**Kick-off: robot vacuum and mop with self-emptying dock**

We need a lidar-guided robot vacuum that also mops, and a dock that charges it and empties its dust. The customer is a brand selling online to UK flats and small houses. Its buyers never see the product before it arrives. What comes back today is broken in the parcel, jammed with hair or stuck on a door sill, so those three matter most. Plan for 100,000 sets a year.

**Robot**
- Body at most 355 mm across and 105 mm high, to pass under sofas.
- Cleans 60 m² at full suction on one charge, and recharges within 8 hours.
- Fan suction of at least 3,500 Pa.
- Carries at least 240 mL of dust and 170 mL of water.
- Crosses sills of 15 mm, and works on hard floors and short carpet.
- The user clears hair and changes worn items without tools; a screwdriver is acceptable for what is changed twice a year or less.

**Dock**
- At most 330 mm wide, 130 mm deep without its cord, and 300 mm high.
- Stores at least 2 L of dust.
- 230 V, 650 W, with a BS 1363 plug. Double insulated, to IEC 60335.
- Must still empty and charge when the robot parks 5 mm off centre.

**Both**
- Together at most 5.5 kg, sent as one parcel that survives an 800 mm drop.
- Build cost of about £85, for a shop price near £280.

The maker is an appliance firm with its own toolroom, injection presses, press shop, electronics line and assembly hall. Its regular suppliers cover die casting, extrusion, turning, sheet metal, cold heading, springs, sintered parts, rubber, foam, textiles, plating, motors, batteries and optical sensors.

---

**What the floor asks of the drive**

I allow 3 kg for the robot, about 29 N, and start with the sill, because it is the hardest load. A 65 mm tyre against a 15 mm edge touches it 57° round from its lowest point. Friction alone would need a coefficient of about 1.6, which rubber doesn't give. So the tread gets 20 lugs, with grooves 2 mm deep right across it, to hook over the edge. If one wheel carries 10 N, lifting it takes 10 N × 27 mm = 0.27 N m. Carpet is milder: drag of a fifth of the weight, shared by two wheels, is 0.1 N m each.

The cost aim points to brushed motors. A 370-size motor gives 20 mN m at 1.1 A. I limit it to 0.43 A, so 7.8 mN m. Three spur stages of 12 into 34 teeth would leave about 0.15 N m at the wheel, too little. Four stages make 64:1 and about 0.4 N m after losses. The wheel turns at about 80 rpm, or 0.27 m/s.

The closed gear case is also the suspension arm, so hair stays out and no separate link is needed. The wheel can drop 27 mm. A spring pulls with about 11 N at 32.5 mm from the pivot, and the axle is 59 mm away, so the tyre gets 6 N. The arms stand 1° off their upper stops, which leaves part of the weight on the mop. That last degree lifts the tyre by 1 mm, which would bring it against a flat hood roof; so over the tyre the roof is hollowed by 1 mm, which leaves it 1.5 mm thick. The axle runs in a sintered bush.

**A round body with a drawer at the back**

A square front would sweep corners better. At the same 160 mm half-width, though, its corners would swing 226 mm from the centre, and the robot could trap itself between chair legs. I choose a round body and let a side brush reach 85 mm from its axis, 12 mm past the flank.

Dust bin and water tank form one drawer at the rear. A bin lifted out of the top would need a lid around the lidar and a duct to the dock. From the rear, the emptying port faces the dock directly. The wheels and roller take the middle, and the battery lies in front with the main board over it. The fan stands front left. Its duct runs back to the bin, with the exhaust channel beside it.

The roller must follow carpet, so its frame floats on a pivot, about 2 mm down and 6 mm up. A silicone bellows joins it to the fixed inlet. A 385-size motor, limited to 1.2 A, gives 26.6 mN m; the 16:50 belt makes that 0.083 N m, against the 0.035 I allow for brushing. Two ball bearings carry the large pulley. The side brush needs about 0.035 N m too. Its motor, limited to 0.18 A, gives 2.7 mN m, and 36:1 makes nearly 0.1 before losses.

The wheel drives and the brush drive share one motor pinion and one cluster gear, which saves two moulds. For the same cost aim I take a triangulation lidar turned by a small brushed motor and a round belt. At stall that gives 2 mN m × 5.6 = 11 mN m, against 2 needed.

**A dock that stays slim**

A washable dust cup has no running cost, but it puffs dust when emptied. I use a 2.5 L bag with a self-closing collar. The bag could stand beside the 84 mm motor, but the air would then need another duct, from its chamber to the motor's inlet on top. So the bag goes above the motor: the air drops through slots in the chamber's floor straight into the fan, and the chamber can be 252 mm long.

I design the chamber for 16 kPa of suction. On 252 × 90.5 mm that presses the lid down with 365 N, so two pairs of magnets are enough to keep it shut at rest. The long walls would bow inward. They are 2.8 mm thick, and three ribs under the lid prop them apart every 63 mm, but only at the rim. How far they bow below it, and whether they need ribs of their own there, is still to be worked out.

The bin's port is 36 × 18 mm and its flap 39 mm wide. The dock's mouth is 50 mm wide, so the flap still opens with the robot 5 mm off centre. The charging pads are 12 mm wide for 4 mm pins, so the pins' centres still land on them.

**Making 100,000 of them**

Vacuum-formed covers would be cheap to tool but can't carry the bosses, snaps and seats. At this volume steel moulds pay, so most housings are moulded ABS. The dock's base, around the mains parts, is flame-retardant ABS V0. Moulding asks for 0.6° of draft on most walls, rounded inside corners, and edges leaning 3.5° where the mould's halves shut on each other. The arms are acetal and the gears acetal or PA6; all the wheel drive's meshes but one pair the two. Most flat seals are die-cut foam. The wheel axle is cold headed to three steps, so each knurl passes the bores it doesn't grip.

Motors, fan, pump, lidar, cells and sensors are bought. Four 18650 cells give 14.4 V × 3.2 Ah = 46 Wh.

**Wires, hoses and putting it together**

Leads gather at the main board's edges. Those to the wheels and the floating roller cross their pivots with slack. The bumper's two sensors plug in before the bumper goes on. One hose runs from tank to pump and one from pump to nozzle. The tank's joint to the first hose is a push-in socket, so the drawer pulls out once its latch is pressed.

The chassis takes pads, floor sensors, pump and caster first, then the wheel modules, roller frame, brush drive, fan, duct and board. The top frame arrives with lidar and keys fitted and is held by six screws from below. The bumper, battery, roller, side brush and mop follow. In use, the roller guard and mop plate pull off by hand. The side brush has one screw and the battery cover two.

**Check against the brief**

- Robot size: met, 323 mm over the bumper strip, 333 mm wide with the side brush's sweep, and 92.5 mm high.
- Dock size: met, 300 mm wide, 270 mm high and about 115 mm deep over extended pins and cord grip. The cord leaves backwards, so its bend holds the dock off the wall.
- Mass: met as drawn, 4.9 kg against 5.5. The steel that the sill asks for makes it about 5.2, so it must be added up again once steel, ramps and springs are sized.
- 60 m² per charge: met by calculation. The 142 mm roller at 0.27 m/s covers 2.3 m² a minute; with half lost to overlap and turns, that is 52 minutes. 46 Wh at 42 W lasts 66.
- Recharge: met by calculation, 3.2 Ah at 0.6 A is 5.3 hours plus the final taper.
- Suction: met at the fan, rated 4,000 Pa. At the floor it is to be tested.
- Dust and water: met by estimate, about 277 and 197 mL. Dock store: met, 2.5 L.
- Hard floors and short carpet: to be tested. Drive torque is close, 0.1 N m needed on carpet against 0.12 rated for steady running. The mop doesn't lift, so the user takes it off before carpet is cleaned; the arms then rest on their upper stops, where the hollowed hoods keep clear of the tyres.
- 15 mm sill: not met by the sums, still to be tested, and my weakest point. The caster's centre is only 13 mm up, so the chassis' front slope must lift the nose first. With the belly 10 mm up, it lifts it only 5 mm and leaves the caster a 10 mm edge. With 6 N on each tyre, grip gives out before the motors do. So the nose needs a lower ramp on each side of the caster, as the bumper leaves no room ahead of it, and the wheels need stronger springs, both sized by the push at the sill. About 1.3 N more on each tyre would already lift the mop off the floor with the tank empty. None of the heavy parts in front fits behind the wheels, so about 0.3 kg of steel must go under and beside the bin; its 3 N on the mop raise that 1.3 N to nearly 4. The model below still lacks the ramps, the stronger springs and the steel, and they hold up its release.
- Hair and worn items: missed at the side brush and the caster. Roller, mop, filter and bag need no tools; the side brush and battery need a screwdriver. The caster is screwed in from inside, so hair on its pin has to be picked out in place. The side brush must clip onto its shaft and the caster's roller into its fork, so that both pull off by hand. The shape of these clips has still to be worked out, light enough for fingers and firm enough for carpet and sills, and their hold is to be tested. The model has neither clip, which holds up its release too.
- 5 mm off centre: to be tested. By the sizes above the pins still touch and the flap still opens, but with only 0.5 mm beside it, less about 0.2 for its play along the pin. The bin's play and a skewed robot take more; I must add these up and widen the mouth to suit. The foam round the mouth must also still seal on the robot's curved back.
- 230 V, 650 W and plug: met, by the motor's rating and a BS 1363 plug fused at 5 A for its 2.8 A. Double insulation: the motor is bought with it; round the power board and mains leads, insulation and distances have yet to be worked out. IEC 60335: to be tested.
- 800 mm drop: to be tested. Held by rubber and foam alone, the dock's motor could swing 3 mm and strike the front panel. So four ribs under the chamber catch it at the sides, a ring there catches it from above, and the ring round its rubber foot from below. In normal running they stand 1.4 to 2.5 mm clear of it. The carton and its cushions aren't designed yet, and the test needs them.
- Cost: not costed, so the £85 stays open until parts, moulds and assembly are priced. Brushed motors, shared gears and the triangulation lidar serve it.

One more weak spot remains. The mop's pressure changes with the water, from an estimated 3.6 N full to 1.5 N empty. The new springs and steel must be matched so that the cloth still wipes with little water left.

design.py (build123d, millimetres) builds the pieces and their assembly, and ends with product, the parts list, where each made piece names the folder of its shop programs. Its other words: bodies: what moves as one, the first standing still; joins: how the copies of a body hold; joints: a tree, each at 0 in the pose drawn; stops: copies that meet at the end of a range; couples: gears, screws, belts and cables; followers: pushed along until they touch; rolls: how it runs on the floor; springs: their two ends; cables: drawn only; order: each copy with the way it comes from, and how far; show: about six seconds of the product at work; along: threaded on before the wire is fixed; slings: cloth or cord fast to two bodies; bends: pressed aside as the other moves; limbs: a latch, tab or flap that bends as part of its piece; yearly: how many are made in a year; spec: the ratings, loads, sizes and flows of such a product; drives: what moves each axis. Part 1 of 5:

FILE: design.py
"""Lidar robot vacuum and mop, parked at its self-emptying dock. The robot faces -y; its left side is +x."""

import math
from functools import cache

from build123d import *


# ---------------------------------------------------------------- sizes

BASE, SKIN, WALL, THIN, DRAFT = 3, 2.8, 2, 1.6, 0.6  # floors, outer shells, walls, inner walls, degrees
SHUT_OFF = 3.5  # degrees that an edge leans where the mould's halves shut on each other
GATE_POCKET = 0.5  # the depth of a pocket that takes a gate's scar
SKIN_BLEND, BLEND, THIN_BLEND, RIB_BLEND = 1.4, 1, 0.8, 0.6  # radii of inside corners, half the wall
PRESS, PIN_PRESS, GLUE, PLAY = 0.08, 0.02, 0.06, 0.2  # on a diameter
BOSS, PILOT, CLEAR = 6, 2.3, 3.2  # for 2.9 thread-forming screws
SMALL_BOSS, SMALL_PILOT, SMALL_CLEAR = 4.6, 1.7, 2.5  # for 2.2 thread-forming screws
CUT, KEEP = Mode.SUBTRACT, Mode.INTERSECT


def polar(radius, angle, start=(0, 0)):
    return start[0] + radius * math.cos(math.radians(angle)), start[1] + radius * math.sin(math.radians(angle))


def bearing_of(point):
    return math.degrees(math.atan2(point[1], point[0]))


def both(*points):
    """Each point on the left side, then each on the right."""
    return [(side * x, y) for side in (1, -1) for x, y in points]


# Body
RADIUS, HEIGHT = 160, 92.5
BELLY, SEAM, DECK, TOP = 10, 24.5, 69, 73  # underside, top of the chassis' rim, underside of the deck, gloss plate
FLOOR, PLATE = BELLY + BASE, DECK + WALL
CHAMFER, REAR_START, REAR_ROUND = 4, 1, 3  # the rim's chamfer; y at which the rear shell begins, and the round on its edge
PLATE_FRONT_R, PLATE_REAR_R = 144, 153.5
DECK_R, SKIRT_FOOT = PLATE_FRONT_R + 1.5, SEAM + 0.2
PLATE_PEGS, PEG_SLOT = both((60, -110), (120, 20), (60, 120)), (3.4, 1.6)  # the slots' width and travel
TOWERS, TOWER_TOP = both((48, -128.5), (124.5, -61), (106, 102)), 45  # the top frame's screws
GRILLE_ANGLE, GRILLE_W, GRILLE_Z, GRILLE_PITCH, GRILLE_SLOT = 20, 93, (31.5, 60), 6, 1.9
KEY_Y, KEY_L, KEY_W, KEY_TRAVEL, LAMP_Y = -97, 44, 17, 0.3, -113
KEY_Z = DECK - 1.6  # it rests on its switches, with its flange 0.4 under the deck
KEY_BOARD_Z, KEY_BOARD_SCREWS, KEY_SWITCHES = 60, both((29, -100)), both((12, KEY_Y))

# Bumper
BUMPER_END, BUMPER_TRAVEL, BUMPER_WALL, LIP_R = -5, 4, 2.5, 150
STRIP_Z, STRIP_TOP, STRIP_END, STRIP_ROUND = 20.5, 29, -21, 6
BUMPER_FOOT, BUMPER_TOP = STRIP_Z + WALL, TOP + 0.5
BUMPER_GATE = 8  # the width of the gate under the bumper's nose
STRIP_POSTS, STRIP_POST_D, STRIP_POST_TOP = both(*[polar(152.8, a - 90) for a in (18, 50, 83)]), 7.4, 54
WINDOW_Z, WINDOW_W, WINDOW_H, WINDOW_R, WINDOW_FLOOR = 46, 54, 20, 7.5, -152
BUMPER_SPRING_X, BUMPER_SPRING_Y, BUMPER_SPRING_Z = 72, -133.8, 28  # where each spring bears on the bumper
BUMPER_SPRING_L, BUMPER_SPRING_D, BUMPER_WIRE = 14, 5.5, 0.4
VANE_X, BEAM_Y, BUMPER_TRIP = 87, -118.5, 1.3  # the bumper switches' beams; ribs break them after this much travel
VANE_PEG, VANE_EAR = 4.2, (7.8, 29.5)  # the switches' pegs and ear
BUMPER_SWAY, NOSE_PIN, NOSE_PIN_D = 2, (0, -151), 3.6  # a push on the flank swings the bumper about a pin in a slot at its nose
WALL_SENSOR_ANGLE, WALL_SENSOR_Z, EYE_D = 207, 44, 8

# Lidar
LIDAR, TURRET_R, TURRET_GAP, TURRET_WINDOW = (0, -19), 36, (78, 87.6), 47
CAP_D, CAP_T, TURRET_BLEND = 66, 0.6, 0.6
TURRET_GATE = (TURRET_R - 1.6, 0)  # where the gate under the guard's foot begins
TURRET_SCREWS = [polar(33, a) for a in (0, 90, 180, 270)]
LIDAR_Z, LIDAR_EARS, LIDAR_MOTOR = 61, [polar(43, a) for a in (35, 145, 250, 310)], polar(46, 205)
LIDAR_BELT_Z, LIDAR_BELT, LIDAR_PULLEYS = 64.2, 1.2, (50, 8)

# Gears
MODULE, FINAL_MODULE, PINION, WHEEL, BRUSH_TEETH, SHIFT, BACKLASH = 0.6, 0.8, 12, 34, 54, 0.3, 0.12
STAGE, FINAL_STAGE, BRUSH_STAGE = MODULE * (PINION + WHEEL) / 2, FINAL_MODULE * (PINION + WHEEL) / 2, MODULE * (PINION + BRUSH_TEETH) / 2
FACE, LEVEL, CLUSTER_L, FINAL_L, GEAR_PIN = 3, 3.5, 6.8, 8, 2
PINION_BORE, SOCKET_FLOOR, WHEEL_PIN_L, BRUSH_PIN_L = 1.95, 0.8, 20, 16  # the gear pins lie in blind sockets
PIN_SLOTS, PIN_SLOT_TRAVEL = (GEAR_PIN + 0.02, GEAR_PIN + 0.15), 0.4  # widths of the arm cover's slots for the first and the second pin
MOTOR_D, MOTOR_SCREW_R, MOTOR_TAP = 24.4, 8.5, 4

# Wheel modules; points are (y, z)
TRACK, TYRE_D, TYRE_W, RIM_D, LUGS, GROOVE = 220, 65, 15, 56, 20, (4.5, 2)
AXLE, PIVOT, PIVOT_D, BUMP, DROP = (12, TYRE_D / 2), (-47, 29), 4, -1, 27  # the arms stand 1 degree off their upper stops, so the body rests on the mop
WHEEL_TRAIN = (160, 230, 165, 115)  # directions from the axle, gear by gear, to the motor
GEAR_C = polar(FINAL_STAGE, WHEEL_TRAIN[0], AXLE)
GEAR_B = polar(STAGE, WHEEL_TRAIN[1], GEAR_C)
GEAR_A = polar(STAGE, WHEEL_TRAIN[2], GEAR_B)
WHEEL_MOTOR, WHEEL_MOTOR_L = polar(STAGE, WHEEL_TRAIN[3], GEAR_A), 30.8
WHEEL_MOTOR_SCREWS = [polar(MOTOR_SCREW_R, WHEEL_TRAIN[3] + a, WHEEL_MOTOR) for a in (90, -90)]
ARM_X, ARM_W, COVER_T, FIRST_LEVEL = 118.3, 18, 1.8, 2.6
ARM_SCREWS = [(-18, 45), (-3, 21), (-41.3, 34.6)]
AXLE_L, AXLE_HEAD, AXLE_STEPS = 34, (9, 1.5), (8.1, 16.1)
AXLE_HUB_D, AXLE_D, AXLE_GEAR_D = 5.6, 5, 4.4  # each knurl passes the bores that it doesn't sit in
SPRING_Z, SPRING_Y, SPRING_D, SPRING_WIRE, SPRING_X = 61.5, (-37, 35), 6, 0.65, ARM_X + ARM_W + COVER_T / 2
HOOD_X, HOOD_Y, HOOD_ROOF, HOOD_WALL = (101, 141), (-52.5, 50), 66, 2.5  # inside
HOOD_SCREWS = [(110, -59.5), (106, 57), (132, 57)]
UPPER_STOP_Y, LOWER_STOP_Y, FINGER_T = (-10, 4), -33, 3
LIFT_SWITCH, SWITCH_TOP, SWITCH_TRAVEL, SWITCH_EAR = (92, -28), 26.6, 3.2, (-10, 20)  # (x, y); the dropping motor presses it in 2.4

# Caster
CASTER, TRAIL, CASTER_D, CASTER_W, CASTER_ROOF, STEM_D, STEM_TOP = (0, -119), 6, 26, 15.4, 30.5, 7, 38.2
CASTER_GATE = (2.45, 0)  # in the roller's hub

# Side brush
BRUSH, BRUSH_R = (-87, -87), 85  # the tufts sweep 12 past the flank
TUFT_D, TUFT_Z, TUFT_ANGLE, TUFT_ROOT, TUFT_HOLE = 1.8, 9.4, -35, 5, 1.9
TUFT_DROOP, TUFT_HELD = 16, 6.5  # the tufts leave the hub at this slope, and the floor bends them flat
BRUSH_TRAIN = (20, 125, 185)
BRUSH_B = polar(BRUSH_STAGE, BRUSH_TRAIN[0])
BRUSH_A = polar(STAGE, BRUSH_TRAIN[1], BRUSH_B)
BRUSH_MOTOR, BRUSH_MOTOR_L = polar(STAGE, BRUSH_TRAIN[2], BRUSH_A), 18
BRUSH_MOTOR_SCREWS = [polar(MOTOR_SCREW_R, BRUSH_TRAIN[2] + a, BRUSH_MOTOR) for a in (90, -90)]
BRUSH_GEAR_Z, BRUSH_LID_Z, BRUSH_SHAFT, HUB_Z, HUB_TOP, HUB_D = 26.4, 37.2, 7.5, 5, 11.8, 22
BRUSH_LID_SCREWS, BRUSH_EARS = [polar(21, 290), polar(15, 70, BRUSH_A)], [polar(24, -40), polar(18, 90, BRUSH_MOTOR)]

# Roller module; points are (y, z)
ROLLER, ROLLER_D, ROLLER_HALF, CORE_R, JOURNAL_D, CHEVRON = (6, 19), 38, 71.3, 10, 8, 3
FRAME_PIVOT, FRAME_FOOT, FRAME_END, FRAME_ARM_X, STUB_D = (-42, 26), 6, (73, 76), (47.4, 51), 5
FRAME_SINK, FRAME_FLOAT = -2.5, 7  # the frame's weight lies on the roller, which follows the floor 2 down and 6 up
TUNNEL_R, THROAT_X, THROAT_Y, THROAT_Z = 20.5, 22, 36, (17, 51)
INLET_X, INLET_Z, INLET_PLATE_X, INLET_PLATE_Y, INLET_PLATE_Z = 20, (33, 49), 25, 56, 29
GUARD_FRONT, GUARD_HEEL, GUARD_RAMP, MOUTH_Y, SKID = -19.9, -9.5, 36, (-8.5, 20.5), 1.8  # the guard's front rises as a ramp for sills
SCRAPER_TIP = (MOUTH_Y[1] - 4.1, 0.2)
HOOK_X, HOOK_W, HOOK_Z, BARB = 60, 7, (24, 16), 0.65  # near the guard's stiff ends; the front and the rear hooks catch at these heights
RING_Z, CUFF, SPIGOT_WALL, BOOT_WALL, PLEATS, PLEAT_W, PLEAT_DEPTH = 17.5, 3, 1.2, 0.65, 3, 2.8, 3.8
CUFF_WALL, CUFF_GRIP = 2, 0.5  # the boot's thick cuffs are stretched by so much all round onto their spigots
CAP_X, CAP_SCREW = 54, 7.5
BELT_PITCH, BELT_TEETH, BELT_W, BELT_ANGLE, BELT_CASE_X, BELT_CASE_W = 1.5, (50, 16), 4, 30, -82.3, 8.5
HUB_BEARING, STUB_BEARING = (10, 15, 4), (6, 10, 3)  # 6700 and MR106: bore, outside, width
HUB_BEARING_Z = 0.8  # inside the belt case's face
ROLLER_MOTOR = polar(38.9, BELT_ANGLE, ROLLER)  # for a belt of 86 teeth
ROLLER_MOTOR_SCREWS = [polar(8, BELT_ANGLE + a, ROLLER_MOTOR) for a in (90, -90)]
BELT_CASE_SCREWS, BELT_COVER_SCREW = [(-7, 31), (25, 13)], polar(9, BELT_ANGLE, ROLLER_MOTOR)

# Fan and duct
FAN, FAN_Z, FAN_TOP, FAN_MOTOR_D, FAN_EYE = (63, -84), 37, 51, 30, 26
DUCT_Z, DUCT_TOP, DUCT_END, DUCT_MOUTH, DUCT_SUMP, FAN_WINDOW_Z = 53, 66.8, 58.2, (67, 87), 42, (45, 62)
DUCT_X, EXHAUST_X, EXHAUST_Y, EXHAUST_FOOT = (42, 66.7), (79.5, 98), (-71, 51), 26  # the suction channel; the exhaust channel beside it
MOTOR_HUMP = (85, -45, -21.5, 57.3)  # from this x, between these y and up to this z the wheel motor passes under the exhaust
DUCT_SCREWS = [(38, -115), (34, -44), (52, 48)]

# Bin and tank
BIN_X, BIN_Y, BIN_Z, BIN_TOP, BIN_COVER = 98, 60, 25, 66.4, 1.8
BIN_FLOOR, LID_SEAL = BIN_Z + 2.2, 3
FILTER_TOP = BIN_TOP - LID_SEAL - 0.2
TANK_WALL_X, TANK_SEAM, FILTER_X, FILTER_END = (-25, -22.9), -23.3, (58, 66), 142  # the partition; the tank top ends over it
PORT_Z, PORT_W, PORT_H, PORT_Y, PORT_WINDOW = 44, 44, 32, 148, (18, -11.5, 6.5)  # the window is 36 x 18
FLAP_PIN, FLAP_OPEN, INLET_FLAP_T, INLET_FLAP_ROOT, INLET_FLAP_OPEN = (10.3, 4.2), 85, 0.5, 50.5, 75
LATCH_X, LATCH_Y, LATCH_Z, LATCH_W, LATCH_LIP, LATCH_TRAVEL = -46, (129.5, 144.3), 39.2, 27.6, 46, 2.6
LATCH, LATCH_NOSE, LATCH_SPRING_D, LATCH_WIRE = (LATCH_X, sum(LATCH_Y) / 2), (LATCH_X, LATCH_Y[0] + 1.5), 5, 0.5
FILLER, FILLER_D, OUTLET, OUTLET_D = (-68, 96), 16, (-32, 32.4), 8

# On the chassis
BATTERY_X, BATTERY_Y, BATTERY_ROOF, CELL_D, CELL_L = 37.5, (-92.5, -24.5), 34, 18.4, 65
BATTERY_SCREWS, BATTERY_LEAD = both((45.5, -64)), (-CELL_D, -40)
BOARD_Z, BOARD_X, BOARD_Y, BOARD_T = 44, (-76, 22), (-123, -54), 1.6
BOARD_SCREWS = [(-32, -118), (18, -100), (17, -59), (-58, -59)]
SOCKETS = {"battery": (-47, -60, 0), "roller": (-35.8, -58.5, 0), "pump": (-27.6, -58.5, 0), "lidar": (-16.5, -58.5, 0), "rear": (-2, -58.5, 0),
           "speaker": (9, -58.5, 0), "left wheel": (18, -72, 90), "fan": (18, -87, 90), "left floor": (18, -113, 90), "front": (3, -119, 0),
           "keys": (-12, -119, 0), "wall": (-72, -108, 90), "right floor": (-72, -94, 90), "brush": (-72, -80, 90), "right wheel": (-72, -67, 90)}  # x, y, turn
FINE_SOCKETS, FINE_PITCH = ("rear", "keys", "speaker", "left wheel", "right wheel", "left floor", "right floor"), 1.25  # PicoBlade, 1 A; every wire has its own contact
KEY_SOCKET = (0, -93.5)
CLIFFS, CLIFF_Z, CLIFF_EAR = both((32, -133.5), (118, -72.5)), 31, 7.6  # the front pair looks 20 ahead of the trailing caster
CLIFF_SCREWS = [polar(-CLIFF_EAR, bearing_of(p), p) for p in CLIFFS]
APRON_X, APRON_Y = 31, 157
PAD_X, PAD_W, PAD_T, PAD_R, PAD_Z, PAD_LEG, PAD_REACH, PAD_SCREW = 22, 12, 0.4, 0.4, 22, 9, 9.5, 5.5
PUMP, PUMP_FOOT, PUMP_PORT_Z, PUMP_TOP, SPEAKER, NOZZLE, NOZZLE_TOP = (-115, 83), 22, 52, 58, (118, 77), (0, 92), 17
MOP_HOOKS, MOP_HOOK_W, MOP_BARB, MOP_PEGS, MOP_PEG_D = both((85, 76), (18, 138)), 10, 0.7, both((55, 76)), 4

# Mop
MOP_X, MOP_Y, MOP_Z, MOP_R = 117, 60, 2, 180
MOP_RAMP, MOP_TAPES, TAPE_SIZE = 11, [(0, 72), (0, 110)], (200, 20, 1)  # the ramp ahead of the cloth takes sills
MOP_FLOOR, MOP_HOOK_WAYS = MOP_Z + 2.5, [(x, y, 1 if y < NOZZLE[1] else -1) for x, y in MOP_HOOKS]

# Dock, about the middle of its front face
DOCK_Y, DOCK_W, DOCK_D, DOCK_H, LID_W = 165, 294, 100.5, 270, 300
DOCK_FOOT, DOCK_SEAM, DOCK_RIM, DOCK_FRONT_R, DOCK_REAR_R, DOCK_DRAFT = 1.5, 125, 259.5, 25, 6, 0.55
DOCK_FLOOR = DOCK_FOOT + BASE
PANEL_W, PANEL_TOP, PANEL_R, PANEL_DEPTH, SCALLOP_W, SCALLOP = 205, 116.5, 20, 5, 100, 4
LIGHT_Z, LIGHT_W, LIGHT_H = 121.3, 22, 2.2
VENT_START, VENT_PITCH, VENT_COUNT, VENT_D = (37.5, 23), (4.3, 3.75), (13, 21), 3.8
DOCK_FEET = both((112, 10), (78, 90))
NOSE_Y, PIN_Z, PIN_TRAVEL = -3, 18, 2  # the robot has pushed the pins half-way in
NOSE_W, NOSE_Z, NOSE_PORT = 70, (11, 67), (50, 30)  # the flap opens into the port with the robot 5 off centre
EMITTER_Y, EMITTER_SIZE, EMITTER_SOCKET_Z, BEAM_Z, BEAM_PITCH = 34, (28, 20), 13, 20, 3.2  # level with the robot's receiver
BAFFLE_Y, BAFFLE_X = (12, 32.6), (0.7, 1.9)  # two walls part a left, a middle and a right beam
BEACON_Y, BEACON_Z, BEACON_SCREWS = 17, 100, both((26, 100))
CHAMBER_X, CHAMBER_Y, CHAMBER_Z, CHAMBER_TOP, CHAMBER_R = (-118, 134), (5, 95.5), 124, DOCK_RIM - WALL, 12
CHAMBER_WALL, LIP_TOP, LID_RIBS = 2.8, DOCK_RIM + 1.5, (-55, 8, 71)  # for 16 kPa of suction
MAGNETS, MAGNET_D, MAGNET_T, MAGNET_Z = both((139.3, 25)), 6, 3, 263
LEGS, LEG_Z = [(-85, 15.5), (-102, 82), (122, 17), (123, 85)], 72
RIM_SCREWS = [(-126, 16), (-126, 75), (138.6, 40), (138.6, 72)]
DOCK_MOTOR, DOCK_MOTOR_Z, DOCK_MOTOR_TOP, DOCK_MOTOR_D = (84, 52), 10, 116, 84
RISER_X, RISER_Y, RISER_Z, BAG_INLET, BAG_INLET_D = (-141.8, -119.8), (24, 56), (25, 62), (40.5, 220), 26
COLLAR_X, COLLAR_Y, COLLAR_Z, COLLAR_T = CHAMBER_X[0] + CHAMBER_WALL + 1.8, (20, 80.5), 185, 2.5
RISER_SCREWS = [(-55, 18), (-112, 18)]
POWER_BOARD, POWER_BOARD_SIZE, POWER_SCREWS = (-28, 78.5, 14), (124, 34), both((58, 0))
POWER_SOCKETS = {"mains": (-47, -9), "motor": (-51.5, 10), "pins": (47, -12), "beacon": (47, 10)}  # on the board
BEACON_SOCKETS = {"power": (14, -7), "beams": (0.5, -7), "bag": (-14, -7)}  # on the board
CORD, CORD_Y, CORD_HOLE, CORD_FLATS = (-122, 22), 98.9, 11.1, 10  # x and z of the cord grip, its seat and its hole
LID_HINGE, LUG_X, LID_OPEN, HEEL = (96.3, 264.8), (130.4, 142.4), 95, 4.4
LEAF_X, LEAF_W = 134.5, 4.6  # each leaf turns between two lugs


# ---------------------------------------------------------------- outlines and features

def rect(x0, x1, y0, y1, r=0):
    with BuildSketch(mode=Mode.PRIVATE) as outline:
        with Locations(((x0 + x1) / 2, (y0 + y1) / 2)):
            RectangleRounded(abs(x1 - x0), abs(y1 - y0), r) if r else Rectangle(abs(x1 - x0), abs(y1 - y0))
    return outline.face()


def pad(centre, w, h, r=0, angle=0):
    return rect(-w / 2, w / 2, -h / 2, h / 2, r).moved(Location(centre, angle))


def disc(centre, d):
    return Face(Wire.make_circle(d / 2)).moved(Location(centre))


def poly(points, r=0):
    with BuildSketch(mode=Mode.PRIVATE) as outline:
        Polygon(*points, align=None)
        if r:
            fillet(outline.vertices(), r)
    return outline.face()


def notch(u0, u1, start, end, lean=SHUT_OFF):
    """An outline from u0 to u1 at the height start, whose sides lean apart toward the height end."""
    spread = abs(end - start) * math.tan(math.radians(lean))
    return poly([(u0, start), (u1, start), (u1 + spread, end), (u0 - spread, end)])


def hull(circles, grow=0):
    """The outline that a band takes round circles (centre, radius), listed anticlockwise."""
    circles = [(c, r + grow) for c, r in circles]
    pairs = list(zip(circles, circles[1:] + circles[:1]))
    normals = [math.degrees(math.atan2(b[1] - a[1], b[0] - a[0]) - math.acos((ra - rb) / math.dist(a, b))) for (a, ra), (b, rb) in pairs]
    edges = []
    for ((a, ra), (b, rb)), before, after in zip(pairs, normals[-1:] + normals, normals):
        edges.append(Edge.make_three_point_arc(*(polar(ra, n, a) for n in (before, before + (after - before) % 360 / 2, after))))
        edges.append(Edge.make_line(polar(ra, after, a), polar(rb, after, b)))
    return Face(Wire(edges))


def slot(centre, d, travel, angle):
    return hull([(polar(way * travel / 2, angle, centre), d / 2) for way in (1, -1)])


def rise(outlines, start, end, mode=Mode.ADD, draft=DRAFT, plane=Plane.XY):
    """Extrudes outlines from start to end along the plane's normal; they narrow by the draft on the way."""
    way = plane.z_dir * math.copysign(1, end - start)
    faces = [f.moved(plane.offset(start).location) for outline in (outlines if isinstance(outlines, list) else [outlines]) for f in outline.faces()]
    solids, root = [Solid.extrude(f, way * abs(end - start)) for f in faces], Plane(plane.offset(start).origin, z_dir=way)
    if draft:
        solids = [s.draft([f for f in s.faces() if abs(f.normal_at().dot(way)) < 0.5], root, draft) for s in solids]
    add(solids, mode=mode)


def flat(outlines, start, end, mode=Mode.ADD, plane=Plane.XY):
    rise(outlines, start, end, mode, 0, plane)


def posts(points, d, start, end, mode=Mode.ADD, draft=DRAFT, plane=Plane.XY):
    """Round bosses or cores, d across at start."""
    length, way = abs(end - start), plane.z_dir * math.copysign(1, end - start)
    tip = d / 2 - length * math.tan(math.radians(draft))
    frames = [Plane(plane.from_local_coords((*p, start)), x_dir=plane.x_dir, z_dir=way) for p in points]
    add([Solid.make_cone(d / 2, tip, length, f) if draft else Solid.make_cylinder(d / 2, length, f) for f in frames], mode=mode)


def rods(points, d, start, end, mode=Mode.ADD, plane=Plane.XY):
    posts(points, d, start, end, mode, 0, plane)


def holes(points, d, start, end, plane=Plane.XY):
    rods(points, d, start, end, CUT, plane)


def pilots(points, d, mouth, end, plane=Plane.XY):
    """Cored holes, d across at their mouth."""
    posts(points, d, mouth, end, CUT, DRAFT, plane)


def seats(points, d, mouth, end, land=2.9):
    """Holes that are d across over a land at their end; the draft opens them toward their mouth, as a lead-in."""
    lead = abs(end - mouth) - land
    holes(points, d, mouth, end)
    if lead > 0.1:
        pilots(points, d + 0.04 + 2 * lead * math.tan(math.radians(DRAFT)), mouth, end - math.copysign(land, end - mouth))


def spin(profile, centre=(0, 0), mode=Mode.ADD):
    """Revolves a profile of (radius, z) about an upright axis."""
    revolve(poly(profile).moved(Location(centre) * Plane.XZ.location), Axis((*centre, 0), (0, 0, 1)), mode=mode)


def inside_corners(builder, *levels):
    """The edges in which walls, ribs and bosses stand on the floors at these heights."""
    floors = [f for f in builder.faces().filter_by(Plane.XY) if any(abs(f.center().Z - z) < 0.01 for z in levels)]
    return [e for f in floors for e in f.edges() if e.is_interior]


def corners(builder, keep=lambda edge: True):
    """The sharp inside corners, of those edges that keep lets through."""
    part, sides, found = builder.part, {}, []
    for face in part.faces():
        for edge in face.edges():
            sides.setdefault(edge, []).append(face)
    for edge, faces in sides.items():
        if len(faces) == 2 and keep(edge):
            a, b = (face.normal_at(edge @ 0.5) for face in faces)
            if a.get_angle(b) > 40 and part.is_inside(edge @ 0.5 + (a - b) * 0.02):
                found.append(edge)
    return found


def upright(edge):
    return edge.bounding_box().size.Z > 0.95 * edge.length > 5


def lower_edges(builder):
    """Where the walls of a channel's core meet its level or sloping underside."""
    faces = builder.faces()
    walls = {e for f in faces if abs(f.normal_at().Z) < 0.1 for e in f.edges()}
    return [e for f in faces if f.normal_at().Z < -0.5 for e in f.edges() if e in walls]


ALONG_X = Plane.YZ  # outlines in (y, z), lengths in x
ALONG_Y = Plane((0, 0, 0), x_dir=(1, 0, 0), z_dir=(0, -1, 0))  # outlines in (x, z), lengths in -y


def radial(angle):
    """Outlines in (sideways, z), lengths outward from the robot's axis."""
    return Plane((0, 0, 0), x_dir=(*polar(1, angle + 90), 0), z_dir=(*polar(1, angle), 0))


def side_core(outlines, start, end, plane, draft=0):
    """What a side core takes out of a moulding."""
    with BuildPart(mode=Mode.PRIVATE) as core:
        rise(outlines, start, end, draft=draft, plane=plane)
    return core.part


def hook_core(x, y, way, foot, catch, width=HOOK_W, barb=BARB):
    """Rises through a hook's window, under its barb; every side on which it shuts leans."""
    low, half = foot - WALL, width / 2 - (catch - foot) * math.tan(math.radians(SHUT_OFF))
    with BuildPart(mode=Mode.PRIVATE) as core:
        flat(poly([(y - way * 0.5, low), (y + way * 1.9, low), (y + way * (barb + 0.1), catch), (y - way * 0.5, catch)]), x - width, x + width, plane=ALONG_X)
        flat(notch(x - half, x + half, catch, low), -y - 5, -y + 5, KEEP, ALONG_Y)
    return core.part


def snap_hooks(places, foot, catch, under, stem, width=HOOK_W, barb=BARB):
    """Hooks that stand on a plate at foot, each (x, y of its stem's face, way its barb points), cored through a window.
    The barbs bear at 45 degrees, so that a hand pulls them off; the stems taper, as the cores do that shut beside them."""
    top, root = catch + 3.2, max(0.05, (catch - under) * math.tan(math.radians(DRAFT)) - 0.09)
    for x, y, way in places:
        with BuildPart(mode=Mode.PRIVATE) as hook:
            rise(rect(x - width, x + width, y - way * (stem + 0.1), y + way * (barb + 0.1)), foot, top)
            flat(notch(x - width / 2, x + width / 2, foot, top, -SHUT_OFF), -y - 5, -y + 5, KEEP, ALONG_Y)
        add(hook.part)
    rise([rect(x - width / 2 - 0.6, x + width / 2 + 0.6, y - way * 0.1, y + way * 2) for x, y, way in places], under, catch, CUT)
    for x, y, way in places:
        ramp = [(y + way * root, catch), (y + way * (root + barb + 0.5), catch + barb + 0.5), (y + way * 2, catch)]
        lead_in = [(y + way * (barb + 0.1), catch + barb + 0.4), (y - way * 0.3, top + 0.1), (y + way * 2, top + 0.1)]
        flat([poly(ramp), poly(lead_in)], x - width, x + width, CUT, ALONG_X)


def tube(d, bore, length):
    with BuildPart() as part:
        rods([(0, 0)], d, 0, length)
        if bore:
            holes([(0, 0)], bore, 0, length)
    return part.part


def moved(points, by):
    return [(x + by[0], y + by[1]) for x, y in points]


O = [(0, 0)]


# ---------------------------------------------------------------- chassis and covers

def dish(inset):
    """The chassis' bowl, inset from its underside: small in front, where the bumper moves, and full behind."""
    z, top = BELLY + inset, DECK if inset else SEAM
    with BuildPart() as bowl:
        rim = [(RADIUS - 0.2 - 0.9 * inset, SEAM)] + [(RADIUS - 0.9 * inset, top)] * bool(inset)
        spin([(0, z), (135 - 0.2 * inset, z), (158.6 - 0.7 * inset, STRIP_Z + 0.7 * inset), *rim, (0, top)])
        rise(rect(-200, 200, REAR_START + inset - 0.5, 200), DECK + 1, 0, KEEP)
        spin([(0, z), (128 - 0.35 * inset, z), (144 - 0.35 * inset, BUMPER_FOOT + PLAY + inset), (144.3 - 0.35 * inset, top), (0, top)])
    return bowl.part


@cache
def bowl_floor():
    """A smooth skin just under the floor and the rear slope, into which walls and bosses blend."""
    heel, crest, low, high = 135 - 0.2 * BASE, 158.6 - 0.7 * BASE, FLOOR - 0.04, STRIP_Z + 0.7 * BASE - 0.04
    with BuildPart(mode=Mode.PRIVATE) as skin:
        spin([(0, BELLY), (0, low), (heel, low), (crest, high), (RADIUS + 20, high), (RADIUS + 20, BELLY)])
        fillet(skin.edges().filter_by(GeomType.CIRCLE).filter_by(lambda e: e.radius < RADIUS), 10)
    return skin.part


def roller_bay(grow):
    x0, x1, y0, y1, belt, throat = -80 - grow, 79.5 + grow, -21 - grow, 38 + grow, -98 - grow, THROAT_X + 4 + grow
    return poly([(x1, y0), (x1, y1), (throat, y1), (throat, 50 + grow), (-throat, 50 + grow), (-throat, y1), (x0 + 2 * grow, y1),
                 (x0 + 2 * grow, 52 + grow), (belt, 52 + grow), (belt, -14 - grow), (x0, -14 - grow), (x0, y0)])


def post_notch(x, y):
    """Stops a post of the bumper strip ahead and behind, and lets it sway."""
    r, side = STRIP_POST_D / 2, math.copysign(1, x)
    return rect(x - side * (r + BUMPER_SWAY + 0.3), x + side * (r + 6), y - r, y + r + BUMPER_TRAVEL)


def apron_notches():
    """For the receiver's window and the charging pads."""
    pads = [notch(x - PAD_W / 2 - 0.2, x + PAD_W / 2 + 0.2, PAD_Z - PAD_R, SEAM + 1) for x in (PAD_X, -PAD_X)]
    return [notch(-8, 8, 16, SEAM + 1), *pads]


def peg_core(x, y):
    """Comes up through the floor, and forms the underside of a bumper spring's peg."""
    foot, top = BELLY - 1, BUMPER_SPRING_Z
    with BuildPart(mode=Mode.PRIVATE) as core:
        flat(notch(y - 6.2, y + 1, top, foot), x - 5, x + 5, plane=ALONG_X)
        flat(notch(x - 2.45, x + 2.45, top, foot), -y - 5, -y + 10, KEEP, ALONG_Y)
        rise(rect(x - 5, x + 5, y - 10, y + 0.3), foot, top, KEEP)
    return core.part


@cache
def make_chassis():
    (hx0, hx1), (hy0, hy1), (by0, by1), (py, pz) = HOOD_X, HOOD_Y, BATTERY_Y, FRAME_PIVOT
    base = BELLY + 1
    hood_screws, brush_ears = both(*HOOD_SCREWS), moved(BRUSH_EARS, BRUSH)
    cap_screws, pad_screws = both((CAP_X, py - CAP_SCREW), (CAP_X, py + CAP_SCREW)), both((PAD_X, APRON_Y - PAD_SCREW))
    switch_screws, vane_screws = moved(both(LIFT_SWITCH), (0, SWITCH_EAR[0])), both((VANE_X, BEAM_Y + VANE_EAR[0]))
    spring_seats = both((BUMPER_SPRING_X, BUMPER_SPRING_Y + BUMPER_SPRING_L))
    with BuildPart(mode=Mode.PRIVATE) as wells:
        rods(O, 2 * RADIUS + 40, base, FLOOR)
        posts([CASTER], 47.4, base, CASTER_ROOF + WALL)
        posts([CASTER], 14, CASTER_ROOF, STEM_TOP - PLAY)
        posts(TOWERS, 10.2, base, TOWER_TOP)
        posts([FAN], 40, base, 30)
        rise(pad((OUTLET[0], 54), 13, 2.6), base, OUTLET[1] + 2)
        fillet(inside_corners(wells, FLOOR, CASTER_ROOF + WALL), BLEND)
        add(dish(1), mode=KEEP)
    with BuildPart(mode=Mode.PRIVATE) as inside:  # all that stands in the bowl
        add(bowl_floor())
        rise([rect(s * (hx0 - WALL), s * (hx1 + WALL), hy0 - WALL, hy1 + WALL, 2.8) for s in (1, -1)], base, SEAM)  # wheel curbs
        rise(roller_bay(WALL), base, 19)
        rise(rect(-BATTERY_X - WALL, BATTERY_X + WALL, by0 - WALL, by1 + WALL, 4), base, BATTERY_ROOF + WALL)
        rise([pad(p, 14, 14, 4) for p in BATTERY_SCREWS], base, FLOOR + 4)
        posts(BATTERY_SCREWS, BOSS, base, 25.5)
        posts(hood_screws + brush_ears, BOSS + 0.2, base, SEAM)
        posts(DUCT_SCREWS, 7.2, base, DUCT_Z)
        posts(BOARD_SCREWS, 6.8, base, BOARD_Z)
        posts([BRUSH], HUB_D + 7, base, 21)
        posts(cap_screws, BOSS + 0.2, base, pz)
        rise([pad(p, 3.6, 2 * CAP_SCREW) for p in both((CAP_X, py))], base, pz)  # cradles of the roller frame's pivots
        rise([pad(p, 8, 2) for p in both((sum(FRAME_ARM_X) / 2, py + 16))], base, pz + 17 * math.tan(math.radians(FRAME_SINK)))  # catch the frame when the robot is lifted
        rise([rect(s * (BIN_X + 0.1), s * (BIN_X + 2.3), BIN_Y + 8, 120) for s in (1, -1)], base, TOWER_TOP)  # the bin's bay
        rise([rect(s * 68, s * 76, BIN_Y - 2.2, BIN_Y + 0.1) for s in (1, -1)], base, 32)  # the bin's stops
        rise([rect(x - 0.9, x + 0.9, BIN_Y - (1 if abs(x) > 40 else -2), 150) for x, _ in both((72, 0), (40, 0))], base, BIN_Z - 0.1)  # rails
        rise([rect(s * 40, s * (BIN_X + 1), y - 0.9, y + 0.9) for s in (1, -1) for y in (86, 106)], base, 23.5)  # cross ribs
        rise([rect(80.5, hx0 - 1, y - 0.9, y + 0.9) for y in (-14, 12, 30)], base, 18)
        rise([rect(s * (BATTERY_X + 1), s * (hx0 - 1), py - 0.9, py + 0.9) for s in (1, -1)], base, 18)
        rise([rect(x - 0.9, x + 0.9, -100, py) for x, _ in both(LIFT_SWITCH)], base, 17)
        rise([rect(s * (hx0 - HOOD_WALL - 2), s * (hx0 - 1), PIVOT[0] - 3, PIVOT[0] + 2) for s in (1, -1)], base, SEAM)
        rise([rect(s * (INLET_PLATE_X - 1.7), s * (INLET_PLATE_X + 1.9), INLET_PLATE_Y - 1.9, BIN_Y - 0.2) for s in (1, -1)], base, INLET_Z[1] - 4)
        rise(pad(PUMP, 24.6, 18.6, 3), base, 36)
        posts([SPEAKER], 31.4, base, 30)
        posts([NOZZLE], 5, base, NOZZLE_TOP)
        fillet(corners(inside, lambda e: bowl_floor().is_inside(e @ 0.5, 0.001)) + inside_corners(inside, BATTERY_ROOF + WALL), THIN_BLEND)
        rise([pad(p, 4, 2) for p in both((FRAME_ARM_X[0] + 1, py - 10))], base, pz - 11 * math.tan(math.radians(FRAME_FLOAT)))
        posts(switch_screws, SMALL_BOSS + 0.2, base, SWITCH_EAR[1])
        rise([pad((x + side * 3.7, y + 2), 1.4, 8) for x, y in both(LIFT_SWITCH) for side in (1, -1)], base, 17)  # keep the lift switches from turning
        rise([pad(p, 17.6, 11.6, 2, bearing_of(p) + 90) for p in CLIFFS], base, CLIFF_Z)
        posts(CLIFF_SCREWS, SMALL_BOSS + 0.4, base, CLIFF_Z)
        posts(vane_screws, SMALL_BOSS + 0.3, base, SEAM)
        rise([pad((x, y - 1.2), BUMPER_SPRING_D + 4.6, 6) for x, y in spring_seats], base, SEAM)
        add(dish(1), mode=KEEP)
        flat(rect(-APRON_X, APRON_X, APRON_Y - 1, 200), BELLY, SEAM, CUT)
    with BuildPart(mode=Mode.PRIVATE) as room:
        add(dish(BASE))
        fillet(room.edges().filter_by(GeomType.CIRCLE).filter_by(lambda e: e.radius > RADIUS - 5 and e.center().Z < SEAM - 1), SKIN_BLEND)
        rise(rect(-2 * APRON_X, 2 * APRON_X, APRON_Y - WALL, 200), BELLY, SEAM + 1, CUT)
    with BuildPart(mode=Mode.PRIVATE) as apron_room:
        rise(rect(-APRON_X + WALL, APRON_X - WALL, 120, APRON_Y - THIN, 1.2), SEAM, FLOOR)
        fillet(lower_edges(apron_room), THIN_BLEND)
    with BuildPart() as chassis:
        rods([(0, BUMPER_TRAVEL / 2)], 2 * (RADIUS - 5.6), BUMPER_FOOT + PLAY, SEAM)  # flange on which the bumper slides
        flat(rect(-200, 200, REAR_START + 1, 200), 0, DECK, CUT)
        add(dish(0))
        flat(rect(-APRON_X + 0.5, APRON_X - 0.5, APRON_Y - 1, 200), 0, DECK, CUT)
        rise(rect(-APRON_X, APRON_X, 125, APRON_Y), SEAM, BELLY)  # apron for the charging pads
        add(room.part, mode=CUT)
        add(inside.part)
        add(wells.part)
        add(apron_room.part, mode=CUT)
        rise([pad(p, 1.4, 4.4) for p in both((hx0 - HOOD_WALL - 0.9, PIVOT[0] - 0.5), (hx1 + HOOD_WALL + 0.9, PIVOT[0]))], SEAM, PIVOT[1] + 2)  # keep the pivot pins in
        rise([pad((x, y - 1.2), BUMPER_SPRING_D + 4.2, 5.6) for x, y in spring_seats], SEAM - 1.4, BUMPER_SPRING_Z + 4)  # seats of the bumper's springs
        rise([rect(x - 3.3, x + 3.3, y - 7, y + 0.04) for x, y in spring_seats], BUMPER_SPRING_Z + 4, SEAM, CUT)
        add([peg_core(x, y) for x, y in spring_seats], mode=CUT)
        for x, y in spring_seats:
            posts([(x, BUMPER_SPRING_Z)], BUMPER_SPRING_D - 2 * BUMPER_WIRE, -y - 0.5, -y + 6, draft=2, plane=ALONG_Y)
        # openings from below
        rise([rect(s * (hx0 - 0.2), s * (hx1 + 0.2), hy0 - 0.2, hy1 + 0.2, 1) for s in (1, -1)], BELLY - 1, SEAM + 1, CUT)
        rise(roller_bay(0), BELLY - 1, 20, CUT)
        rise(rect(-BATTERY_X, BATTERY_X, by0, by1, 2), BELLY - 1, BATTERY_ROOF, CUT)
        flat([pad(p, 10.4, 10.4, 2.2).moved(Location((-math.copysign(d, p[0]), 0))) for p in BATTERY_SCREWS for d in (0, 4)], BELLY - 1, FLOOR + 2, CUT)
        posts([CASTER], 43.6, BELLY - 1, CASTER_ROOF, CUT)
        fillet(inside_corners(chassis, BATTERY_ROOF, CASTER_ROOF), BLEND)
        posts(TOWERS, 6.8, BELLY - 1, TOWER_TOP - WALL, CUT)
        posts(DUCT_SCREWS, 3.8, BELLY - 1, DUCT_Z - 11, CUT)
        posts(BOARD_SCREWS, 3.4, BELLY - 1, BOARD_Z - 11, CUT)
        posts([BRUSH], HUB_D + 3, BELLY - 1, 22, CUT)
        rise([pad(p, 12, 6, 1, bearing_of(p) + 90) for p in CLIFFS], BELLY - 1, SEAM + 1, CUT)
        flat([pad((x, y + math.copysign(1.6, y - NOZZLE[1])), MOP_HOOK_W + 1, 3.4) for x, y in MOP_HOOKS], BELLY - 1, FLOOR + 1, CUT)
        # seats from above
        rise([pad(p, 14.1, 8.1, 0.5, bearing_of(p) + 90) for p in CLIFFS], CLIFF_Z, SEAM, CUT)
        rise(rect(-INLET_PLATE_X - 0.25, INLET_PLATE_X + 0.25, INLET_PLATE_Y - 0.25, INLET_PLATE_Y + WALL + 0.25), INLET_Z[1] - 3, INLET_PLATE_Z, CUT)
        rise(pad(PUMP, 21.2, 15.2, 1.5), 36, PUMP_FOOT, CUT)
        holes([SPEAKER], 28.1, 27, 30)
        with BuildPart(mode=Mode.PRIVATE) as well:
            posts([SPEAKER], 26, 27, FLOOR)
            rise(pad(PUMP, 17.6, 11.6, 1.2), PUMP_FOOT, FLOOR)
            add(dish(BASE + 0.1), mode=KEEP)
            posts([FAN], 36.2, 30, FLOOR)
            fillet(lower_edges(well), THIN_BLEND)
        add(well.part, mode=CUT)
        flat([post_notch(x, y) for x, y in STRIP_POSTS], BUMPER_FOOT, SEAM + 1, CUT)
        flat(pad(NOSE_PIN, NOSE_PIN_D + PLAY, NOSE_PIN_D + 2 * BUMPER_TRAVEL + 0.6, 1), BUMPER_FOOT, SEAM + 1, CUT)
        flat(apron_notches(), -APRON_Y + 3, -APRON_Y - 1, CUT, ALONG_Y)
        posts(pad_screws, SMALL_BOSS + 0.2, FLOOR - 1, PAD_Z)
        holes(pad_screws, SMALL_PILOT, FLOOR + 1, PAD_Z)
        flat(disc(FRAME_PIVOT, STUB_D + PLAY), CAP_X - 3, CAP_X + 3, CUT, ALONG_X)
        flat(disc(FRAME_PIVOT, STUB_D + PLAY), -CAP_X - 3, -CAP_X + 3, CUT, ALONG_X)
        flat(hull([(OUTLET, 3.98), ((OUTLET[0], OUTLET[1] + 4), 4.05)]), -57, -51, CUT, ALONG_Y)
        rise([rect(s * (hx0 - 3), s * (hx0 + 1), -37, -19) for s in (1, -1)], SEAM + 0.5, SEAM - 2, CUT)  # the wheel motors dip here
        flat(pad(BATTERY_LEAD, 12, 8), BATTERY_ROOF - 1, BATTERY_ROOF + 3, CUT)  # for the battery's socket
        # holes
        holes(hood_screws + brush_ears, PILOT, SEAM - 8.2, SEAM)
        pilots(cap_screws, PILOT, pz, pz - 9)
        holes(DUCT_SCREWS, PILOT, DUCT_Z - 9, DUCT_Z)
        holes(BOARD_SCREWS, PILOT, BOARD_Z - 9, BOARD_Z)
        holes(BATTERY_SCREWS, PILOT, FLOOR, 23.8)
        holes(TOWERS, CLEAR, TOWER_TOP - 3, TOWER_TOP)
        holes([CASTER], 10, CASTER_ROOF - 1, STEM_TOP)
        holes([NOZZLE], 2.4, BELLY - 1, NOZZLE_TOP)
        holes(both((VANE_X - VANE_PEG, BEAM_Y), (VANE_X + VANE_PEG, BEAM_Y)), 1.6, 18, SEAM + 2)
        posts(vane_screws, SMALL_BOSS + 0.2, SEAM - 1.4, VANE_EAR[1])
        for screws, mouth in ((vane_screws, VANE_EAR[1]), (switch_screws, SWITCH_EAR[1]), (CLIFF_SCREWS, CLIFF_Z)):
            holes(screws, SMALL_PILOT, mouth - 5.8, mouth)
        holes(MOP_PEGS, MOP_PEG_D + 0.4, BELLY - 1, FLOOR + 1)
    return chassis.part


def grille_core(side):
    """Slanted slots, evenly spaced round the flank and cored along x."""
    (z0, z1), half = GRILLE_Z, GRILLE_W / 2
    with BuildSketch(mode=Mode.PRIVATE) as slots:
        with Locations(*[(k * GRILLE_PITCH - half - 10.5, (z0 + z1) / 2) for k in range(20)]):
            Rectangle(60, GRILLE_SLOT, rotation=-45)
        add(rect(-half, half, z0, z1), mode=KEEP)
    wrapped = lambda v: (polar(RADIUS, GRILLE_ANGLE + math.degrees(v.X / RADIUS))[1], v.Y)
    outlines = [poly([wrapped(e @ 0) for e in f.outer_wire().order_edges()]) for f in slots.faces() if f.area > 4]
    return side_core(outlines, side * (RADIUS + 25), side * 115, ALONG_X)


def plate_outline(grow):
    with BuildSketch(mode=Mode.PRIVATE) as outline:
        Circle(PLATE_REAR_R + grow)
        add(rect(-200, 200, REAR_START + 1.5 - grow, 200), mode=KEEP)
        Circle(PLATE_FRONT_R + grow)
    return outline.face()


def key_outline(grow):
    return pad((0, KEY_Y), KEY_L + 2 * grow, KEY_W + 2 * grow, KEY_W / 2 + grow - 0.5)


def frame_openings():
    """Under the deck: between the skirt's front ends, and the bin's mouth."""
    return notch(-DECK_R - 0.5, DECK_R + 0.5, DECK, SKIRT_FOOT), notch(-BIN_X - 0.5, BIN_X + 0.5, DECK, SKIRT_FOOT, DRAFT)


def skirt_profile():
    return [(0, SKIRT_FOOT), (RADIUS, SKIRT_FOOT), (RADIUS - 0.5, TOP - CHAMFER), (RADIUS - 0.5 - CHAMFER, TOP), (0, TOP)]


def make_top_frame(cored=True):
    foot, lidar_ears, deck_r, (front, mouth) = SKIRT_FOOT, moved(LIDAR_EARS, LIDAR), DECK_R, frame_openings()
    with BuildPart(mode=Mode.PRIVATE) as hollow:
        spin([(0, foot), (RADIUS - SKIN, foot), (RADIUS - SKIN - 0.5, DECK), (0, DECK)])
        rise(rect(-200, 200, REAR_START + WALL, 200), foot, TOP, KEEP)
        fillet(hollow.edges().filter_by(lambda e: e.center().Z > foot + 1), SKIN_BLEND)
        flat(front, 10, -10, plane=ALONG_Y)
        flat(mouth, -100, -170, plane=ALONG_Y)
    with BuildPart(mode=Mode.PRIVATE) as valance:  # the wall behind the bumper
        spin([(deck_r - 2.7, DECK + 1), (deck_r - 2.3, 34), (deck_r - 0.7, 34), (deck_r - 0.3, DECK + 1)])
        rise(rect(-200, 200, -200, -76), DECK + 1, 33, KEEP)
        rise(rect(-23, 23, -200, -100), 33, 58, CUT)  # the front sensor moves in here
        rise([pad(p, 2 * BUMPER_SWAY + 4, 30) for p in both((VANE_X, BEAM_Y))], 33, DECK + 2, CUT)  # and the vanes here
    with BuildPart() as frame:
        spin(skirt_profile())
        rise(rect(-200, 200, REAR_START, 200), foot, TOP, KEEP)
        fillet([e for e in frame.faces().sort_by(Axis.Y)[0].edges() if abs(e.center().X) > RADIUS - 1], REAR_ROUND)
        add(hollow.part, mode=CUT)
        rods(O, 2 * deck_r, DECK, PLATE)
        flat(plate_outline(0.2), PLATE, TOP, CUT)
        flat(rect(-PLATE_REAR_R, PLATE_REAR_R, 0, 4), PLATE, TOP, CUT)
        add(valance.part)
        fillet([e for e in inside_corners(frame, DECK) if e.geom_type == GeomType.CIRCLE and deck_r - 3 < e.radius < deck_r - 2], BLEND)
        rise([rect(x - 0.7, x + 0.7, -math.sqrt((deck_r - 1.5) ** 2 - x ** 2), 52) for x in (-92, -56)], DECK, DECK - 3.5)  # ribs
        rise([rect(-92, x, y - 0.7, y + 0.7) for x, y in ((38, -72), (40, 26), (58, 50))], DECK, DECK - 3)
        posts(TOWERS, BOSS + 0.4, DECK, TOWER_TOP)
        posts([polar(5.5, 135, PUMP)], 3.2, DECK, PUMP_TOP + 0.1)  # keeps the pump in its pocket
        posts(lidar_ears, BOSS, DECK, LIDAR_Z)
        posts(KEY_BOARD_SCREWS, SMALL_BOSS, DECK, KEY_BOARD_Z + BOARD_T)
        pilots(TOWERS, PILOT, TOWER_TOP, TOWER_TOP + 12)
        pilots(lidar_ears, PILOT, LIDAR_Z, DECK + 0.5)
        pilots(KEY_BOARD_SCREWS, SMALL_PILOT, KEY_BOARD_Z + BOARD_T, DECK)
        holes([LIDAR], 60, DECK, PLATE)
        flat(rect(-1, 2.6, -2.5, 2.5, 1).moved(Location(LIDAR) * Location(TURRET_GATE)), PLATE - GATE_POCKET, PLATE, CUT)  # takes the scar of the guard's gate
        holes(moved(TURRET_SCREWS, LIDAR), SMALL_CLEAR, DECK, PLATE)
        flat([slot(p, *PEG_SLOT, bearing_of(p)) for p in PLATE_PEGS + [(0, LAMP_Y)]], DECK, PLATE, CUT)  # radial slots centre the plate however it shrinks
        flat([key_outline(PLAY), pad(LATCH_NOSE, 12.6, 3.2)], DECK, PLATE, CUT)
        if cored:
            add([grille_core(1), grille_core(-1)], mode=CUT)
    return frame.part


def make_top_plate():
    with BuildPart() as plate:
        flat(plate_outline(0), PLATE, TOP)
        chamfer(plate.edges().group_by(Axis.Z)[-1], 0.5)
        rods(PLATE_PEGS, 3, DECK + 0.2, PLATE)
        holes([LIDAR], 2 * TURRET_R + 0.4, PLATE, TOP)
        holes([(0, LAMP_Y)], 2, PLATE, TOP)
        flat(key_outline(PLAY), PLATE, TOP, CUT)
    return plate.part


def turret_core(angle):
    return side_core(rect(-TURRET_WINDOW / 2, TURRET_WINDOW / 2, *TURRET_GAP, 2), TURRET_R + 25, 23.9, radial(angle), 0.5)


def make_turret_guard(cored=True):
    with BuildPart() as guard:
        spin([(0, HEIGHT - 0.6), (33.1, HEIGHT - 0.6), (33.1, HEIGHT), (34.4, HEIGHT), (TURRET_R - 0.25, HEIGHT - 1.4), (TURRET_R, PLATE),
              (TURRET_R - 2.2, PLATE), (TURRET_R - 2.45, HEIGHT - 2.6), (0, HEIGHT - 2.6)])
        posts(TURRET_SCREWS, SMALL_BOSS + 0.2, HEIGHT - 2, PLATE)
        pilots(TURRET_SCREWS, SMALL_PILOT, PLATE, TURRET_GAP[0] - 1)
        if cored:
            add([turret_core(a) for a in (0, 90, 180, 270)], mode=CUT)
            skin = max(guard.faces().filter_by(GeomType.CONE), key=lambda f: f.bounding_box().size.X)
            fillet([e for e in skin.edges() if TURRET_GAP[0] - 1 < e.bounding_box().min.Z and e.bounding_box().max.Z < TURRET_GAP[1] + 1], TURRET_BLEND)  # round the windows
    return guard.part


def make_turret_cap():
    return tube(CAP_D, 0, CAP_T)

def make_key():
    with BuildPart() as key:
        flat(key_outline(1.5), KEY_Z, KEY_Z + 1.2)
        rise(key_outline(0), KEY_Z + 1.2, TOP + 0.4)
        chamfer(key.edges().group_by(Axis.Z)[-1], 0.4)
        rise(key_outline(-1.4), KEY_Z, TOP - 1.2, CUT)
        fillet(inside_corners(key, KEY_Z + 1.2, TOP - 1.2), RIB_BLEND)
        posts(KEY_SWITCHES, 2.2, TOP - 1, KEY_BOARD_Z + BOARD_T + 4.3)
    return key.part


def make_light_pipe():
    with BuildPart() as pipe:
        spin([(0, 63.5), (1.4, 63.5), (1.5, PLATE), (1 - GLUE / 2, PLATE), (1 - GLUE / 2, TOP), (0, TOP)])
    return pipe.part


def make_key_board():
    with BuildPart() as board:
        flat(rect(-34, 34, -18, 12, 2), 0, BOARD_T)
        holes(moved(KEY_BOARD_SCREWS, (0, 100)), SMALL_CLEAR, 0, BOARD_T)
    return board.part


def make_main_board():
    (x0, x1), (y0, y1) = BOARD_X, BOARD_Y
    with BuildPart() as board:
        flat(poly([(x0, y1), (x0, y0 + 10), (x0 + 14, y0), (x1, y0), (x1, y1)]), 0, BOARD_T)
        holes(BOARD_SCREWS, CLEAR, 0, BOARD_T)
    return board.part


def make_battery_cover():
    y0, y1 = BATTERY_Y
    with BuildPart() as cover:
        flat(rect(-BATTERY_X + 0.3, BATTERY_X - 0.3, y0 + 0.3, y1 - 0.3, 2), BELLY, BELLY + THIN)
        rise([pad((x - math.copysign(2.7, x), y), 15, 9.8, 2) for x, y in BATTERY_SCREWS], BELLY, FLOOR + 2)
        pilots(BATTERY_SCREWS, 6.2, BELLY, FLOOR + 0.5)
        holes(BATTERY_SCREWS, CLEAR, BELLY, FLOOR + 2)
        rise([rect(-32, 32, y - 0.6, y + 0.6) for y in (y0 + 10, y1 - 10)], BELLY + THIN, FLOOR + 2)
    return cover.part


def make_charging_pad():
    """The upright leg is the contact; the lead is soldered to the other one."""
    with BuildPart() as contact:
        flat(rect(-PAD_REACH, PAD_T, -PAD_LEG, PAD_T), -PAD_W / 2, PAD_W / 2, plane=ALONG_X)
        fillet(contact.edges().filter_by(Axis.X).group_by(Axis.Z)[-1].sort_by(Axis.Y)[-1], PAD_R + PAD_T)
        flat(rect(-20, 0, -20, 0, PAD_R), -PAD_W, PAD_W, CUT, ALONG_X)
        holes([(0, -PAD_SCREW)], SMALL_CLEAR, 0, PAD_T)
    return contact.part


def mop_outline(inset, front=MOP_Y):
    with BuildSketch(mode=Mode.PRIVATE) as outline:
        add(disc((0, RADIUS - MOP_R), 2 * (MOP_R - inset)))
        add(rect(-MOP_X + inset, MOP_X - inset, front + inset, 200), mode=KEEP)
        fillet(outline.vertices(), 4 - inset)
    return outline.face()


def mop_ramp(heel, floor):
    """All that lies under the ramp."""
    return poly([(heel, floor), (heel - 3 * MOP_RAMP, floor + 21.9), (heel - 3 * MOP_RAMP, floor - 1), (heel, floor - 1)])


def mop_tray(inset, floor):
    """The plate's outside or inside, with the ramp at its front."""
    front, heel = MOP_Y - MOP_RAMP, MOP_Y + inset / 3
    with BuildPart(mode=Mode.PRIVATE) as tray:
        rise(mop_outline(inset, front), *((BELLY, floor) if inset else (floor, BELLY - 0.1)))
        flat(mop_ramp(heel, floor), -200, 200, CUT, ALONG_X)
    return tray.part


def make_mop_plate():
    top, (length, width, depth) = MOP_FLOOR, TAPE_SIZE
    with BuildPart() as plate:
        add(mop_tray(0, MOP_Z))
        add(mop_tray(2.2, top), mode=CUT)
        flat([pad(p, length + 1, width + 1, 3.5) for p in MOP_TAPES], MOP_Z, MOP_Z + depth, CUT)  # the hook tapes lie flush
        rise([rect(x - 0.6, x + 0.6, MOP_Y - 5, 125) for x, _ in both((30, 0), (70, 0))], top + 1, BELLY - 0.1)
        flat([rect(x - 0.6, x + 0.6, MOP_Y - 1.5, 125) for x, _ in both((30, 0), (70, 0))], top, top + 1)
        rise(pad(NOZZLE, 171, 8.6), top, BELLY - 0.1)  # a gutter spreads the water along the cloth
        rise(pad(NOZZLE, 168.4, 6.2), BELLY, top, CUT)
        fillet(inside_corners(plate, top), RIB_BLEND)
        fillet(inside_corners(plate, MOP_Z + depth), depth / 2)
        holes(moved(both((15, 0), (45, 0), (75, 0)), NOZZLE), 2, MOP_Z, top)
        posts(MOP_PEGS, MOP_PEG_D, top, FLOOR)  # take the cloth's drag
        snap_hooks(MOP_HOOK_WAYS, top, FLOOR, MOP_Z - 1, 1.2, MOP_HOOK_W, MOP_BARB)
    return plate.part


def make_mop_cloth():
    with BuildPart() as cloth:
        flat(mop_outline(0), 0, 2)
    return cloth.part


# ---------------------------------------------------------------- bumper

def window_core():
    return side_core(pad((0, WINDOW_Z), WINDOW_W, WINDOW_H, WINDOW_R), RADIUS + 30, RADIUS - 10, ALONG_Y)


def bumper_opening():
    """Between the walls at the bumper's ends, which slide on the chassis' flange."""
    return notch(-LIP_R + 1.5, LIP_R - 1.5, DECK - 0.4, BUMPER_FOOT)


def deck_room():
    """The profile that the ribs leave free, so that they pass under the deck."""
    return [(0, DECK - 0.4), (LIP_R - 0.2, DECK - 0.4), (LIP_R, BUMPER_TOP - WALL), (LIP_R, BUMPER_TOP), (0, BUMPER_TOP)]


def make_bumper(cored=True):
    top, r = BUMPER_TOP, RADIUS - 0.2
    lean = (top - 1 - BUMPER_SPRING_Z) * math.tan(math.radians(DRAFT))  # what the draft takes off a rib at the level of springs and beams
    wall_lean = 0.5 / (top - CHAMFER - 0.8 - BUMPER_FOOT)
    seat = [(-4.5, 0), (5.5, 0), (5.5, -12), (3.4, -12), (3.4, -2.2), (-4.5, -2.2)]
    with BuildPart(mode=Mode.PRIVATE) as ribs:
        rise([poly([(s * (BUMPER_SPRING_X + u), BUMPER_SPRING_Y + lean + v) for u, v in seat]) for s in (1, -1)], top - 1, SEAM + 0.1)  # seats of the springs
        rise([rect(x - 1.05, x + 1.05, -140, BEAM_Y - BUMPER_TRIP + lean) for x, _ in both((VANE_X, 0))], top - 1, SEAM + 0.1)  # vanes
        rise([rect(s * (LIP_R - 2), s * 165, BUMPER_END - 2.6, BUMPER_END + 2) for s in (1, -1)], top - 1, SEAM + 0.1)  # end walls
        spin([(r - BUMPER_WALL + wall_lean * (BUMPER_FOOT - z), z) for z in (SEAM, top)] + [(170, top), (170, SEAM)])  # the wall that they blend into
        fillet(corners(ribs, lambda e: upright(e) and e.center().Y < BUMPER_END), THIN_BLEND)
        flat(bumper_opening(), -5, 20, CUT, ALONG_Y)
        spin([(0, SEAM), (r - 1, SEAM), (r - 1.5, top - CHAMFER), (r - CHAMFER - 1, top - 0.8), (0, top - 0.8)], mode=KEEP)
        spin(deck_room(), mode=CUT)
    with BuildPart(mode=Mode.PRIVATE) as relief:  # clears the strip's inside corner
        spin([(r - RIB_BLEND - 1, BUMPER_FOOT - 1), (r + 1, BUMPER_FOOT - 1), (r + 1, BUMPER_FOOT + RIB_BLEND + 1)])
        flat(notch(-BUMPER_GATE / 2, BUMPER_GATE / 2, BUMPER_FOOT - 1, SEAM, 30), r - 5, r + 5, CUT, ALONG_Y)
    with BuildPart() as bumper:
        spin([(LIP_R, top), (LIP_R, top - WALL), (r - 5.8, top - WALL), (r - BUMPER_WALL - 0.5, top - CHAMFER - 0.8), (r - BUMPER_WALL, BUMPER_FOOT),
              (r, BUMPER_FOOT), (r - 0.5, top - CHAMFER), (r - 0.5 - CHAMFER, top)])
        fillet([e for e in bumper.edges().filter_by(GeomType.CIRCLE) if LIP_R + 1 < e.radius < r - BUMPER_WALL - 0.1], SKIN_BLEND)
        add(ribs.part)
        rise(rect(-200, 200, -200, BUMPER_END), BUMPER_FOOT, top, KEEP)
        add(relief.part, mode=CUT)
        posts(STRIP_POSTS, SMALL_BOSS + 0.3, top - 1, STRIP_POST_TOP)
        pilots(STRIP_POSTS, SMALL_PILOT, STRIP_POST_TOP, STRIP_POST_TOP + 9)
        if cored:
            add(window_core(), mode=CUT)
            holes([(0, WALL_SENSOR_Z)], EYE_D, RADIUS - 5, RADIUS, radial(WALL_SENSOR_ANGLE))
    return bumper.part
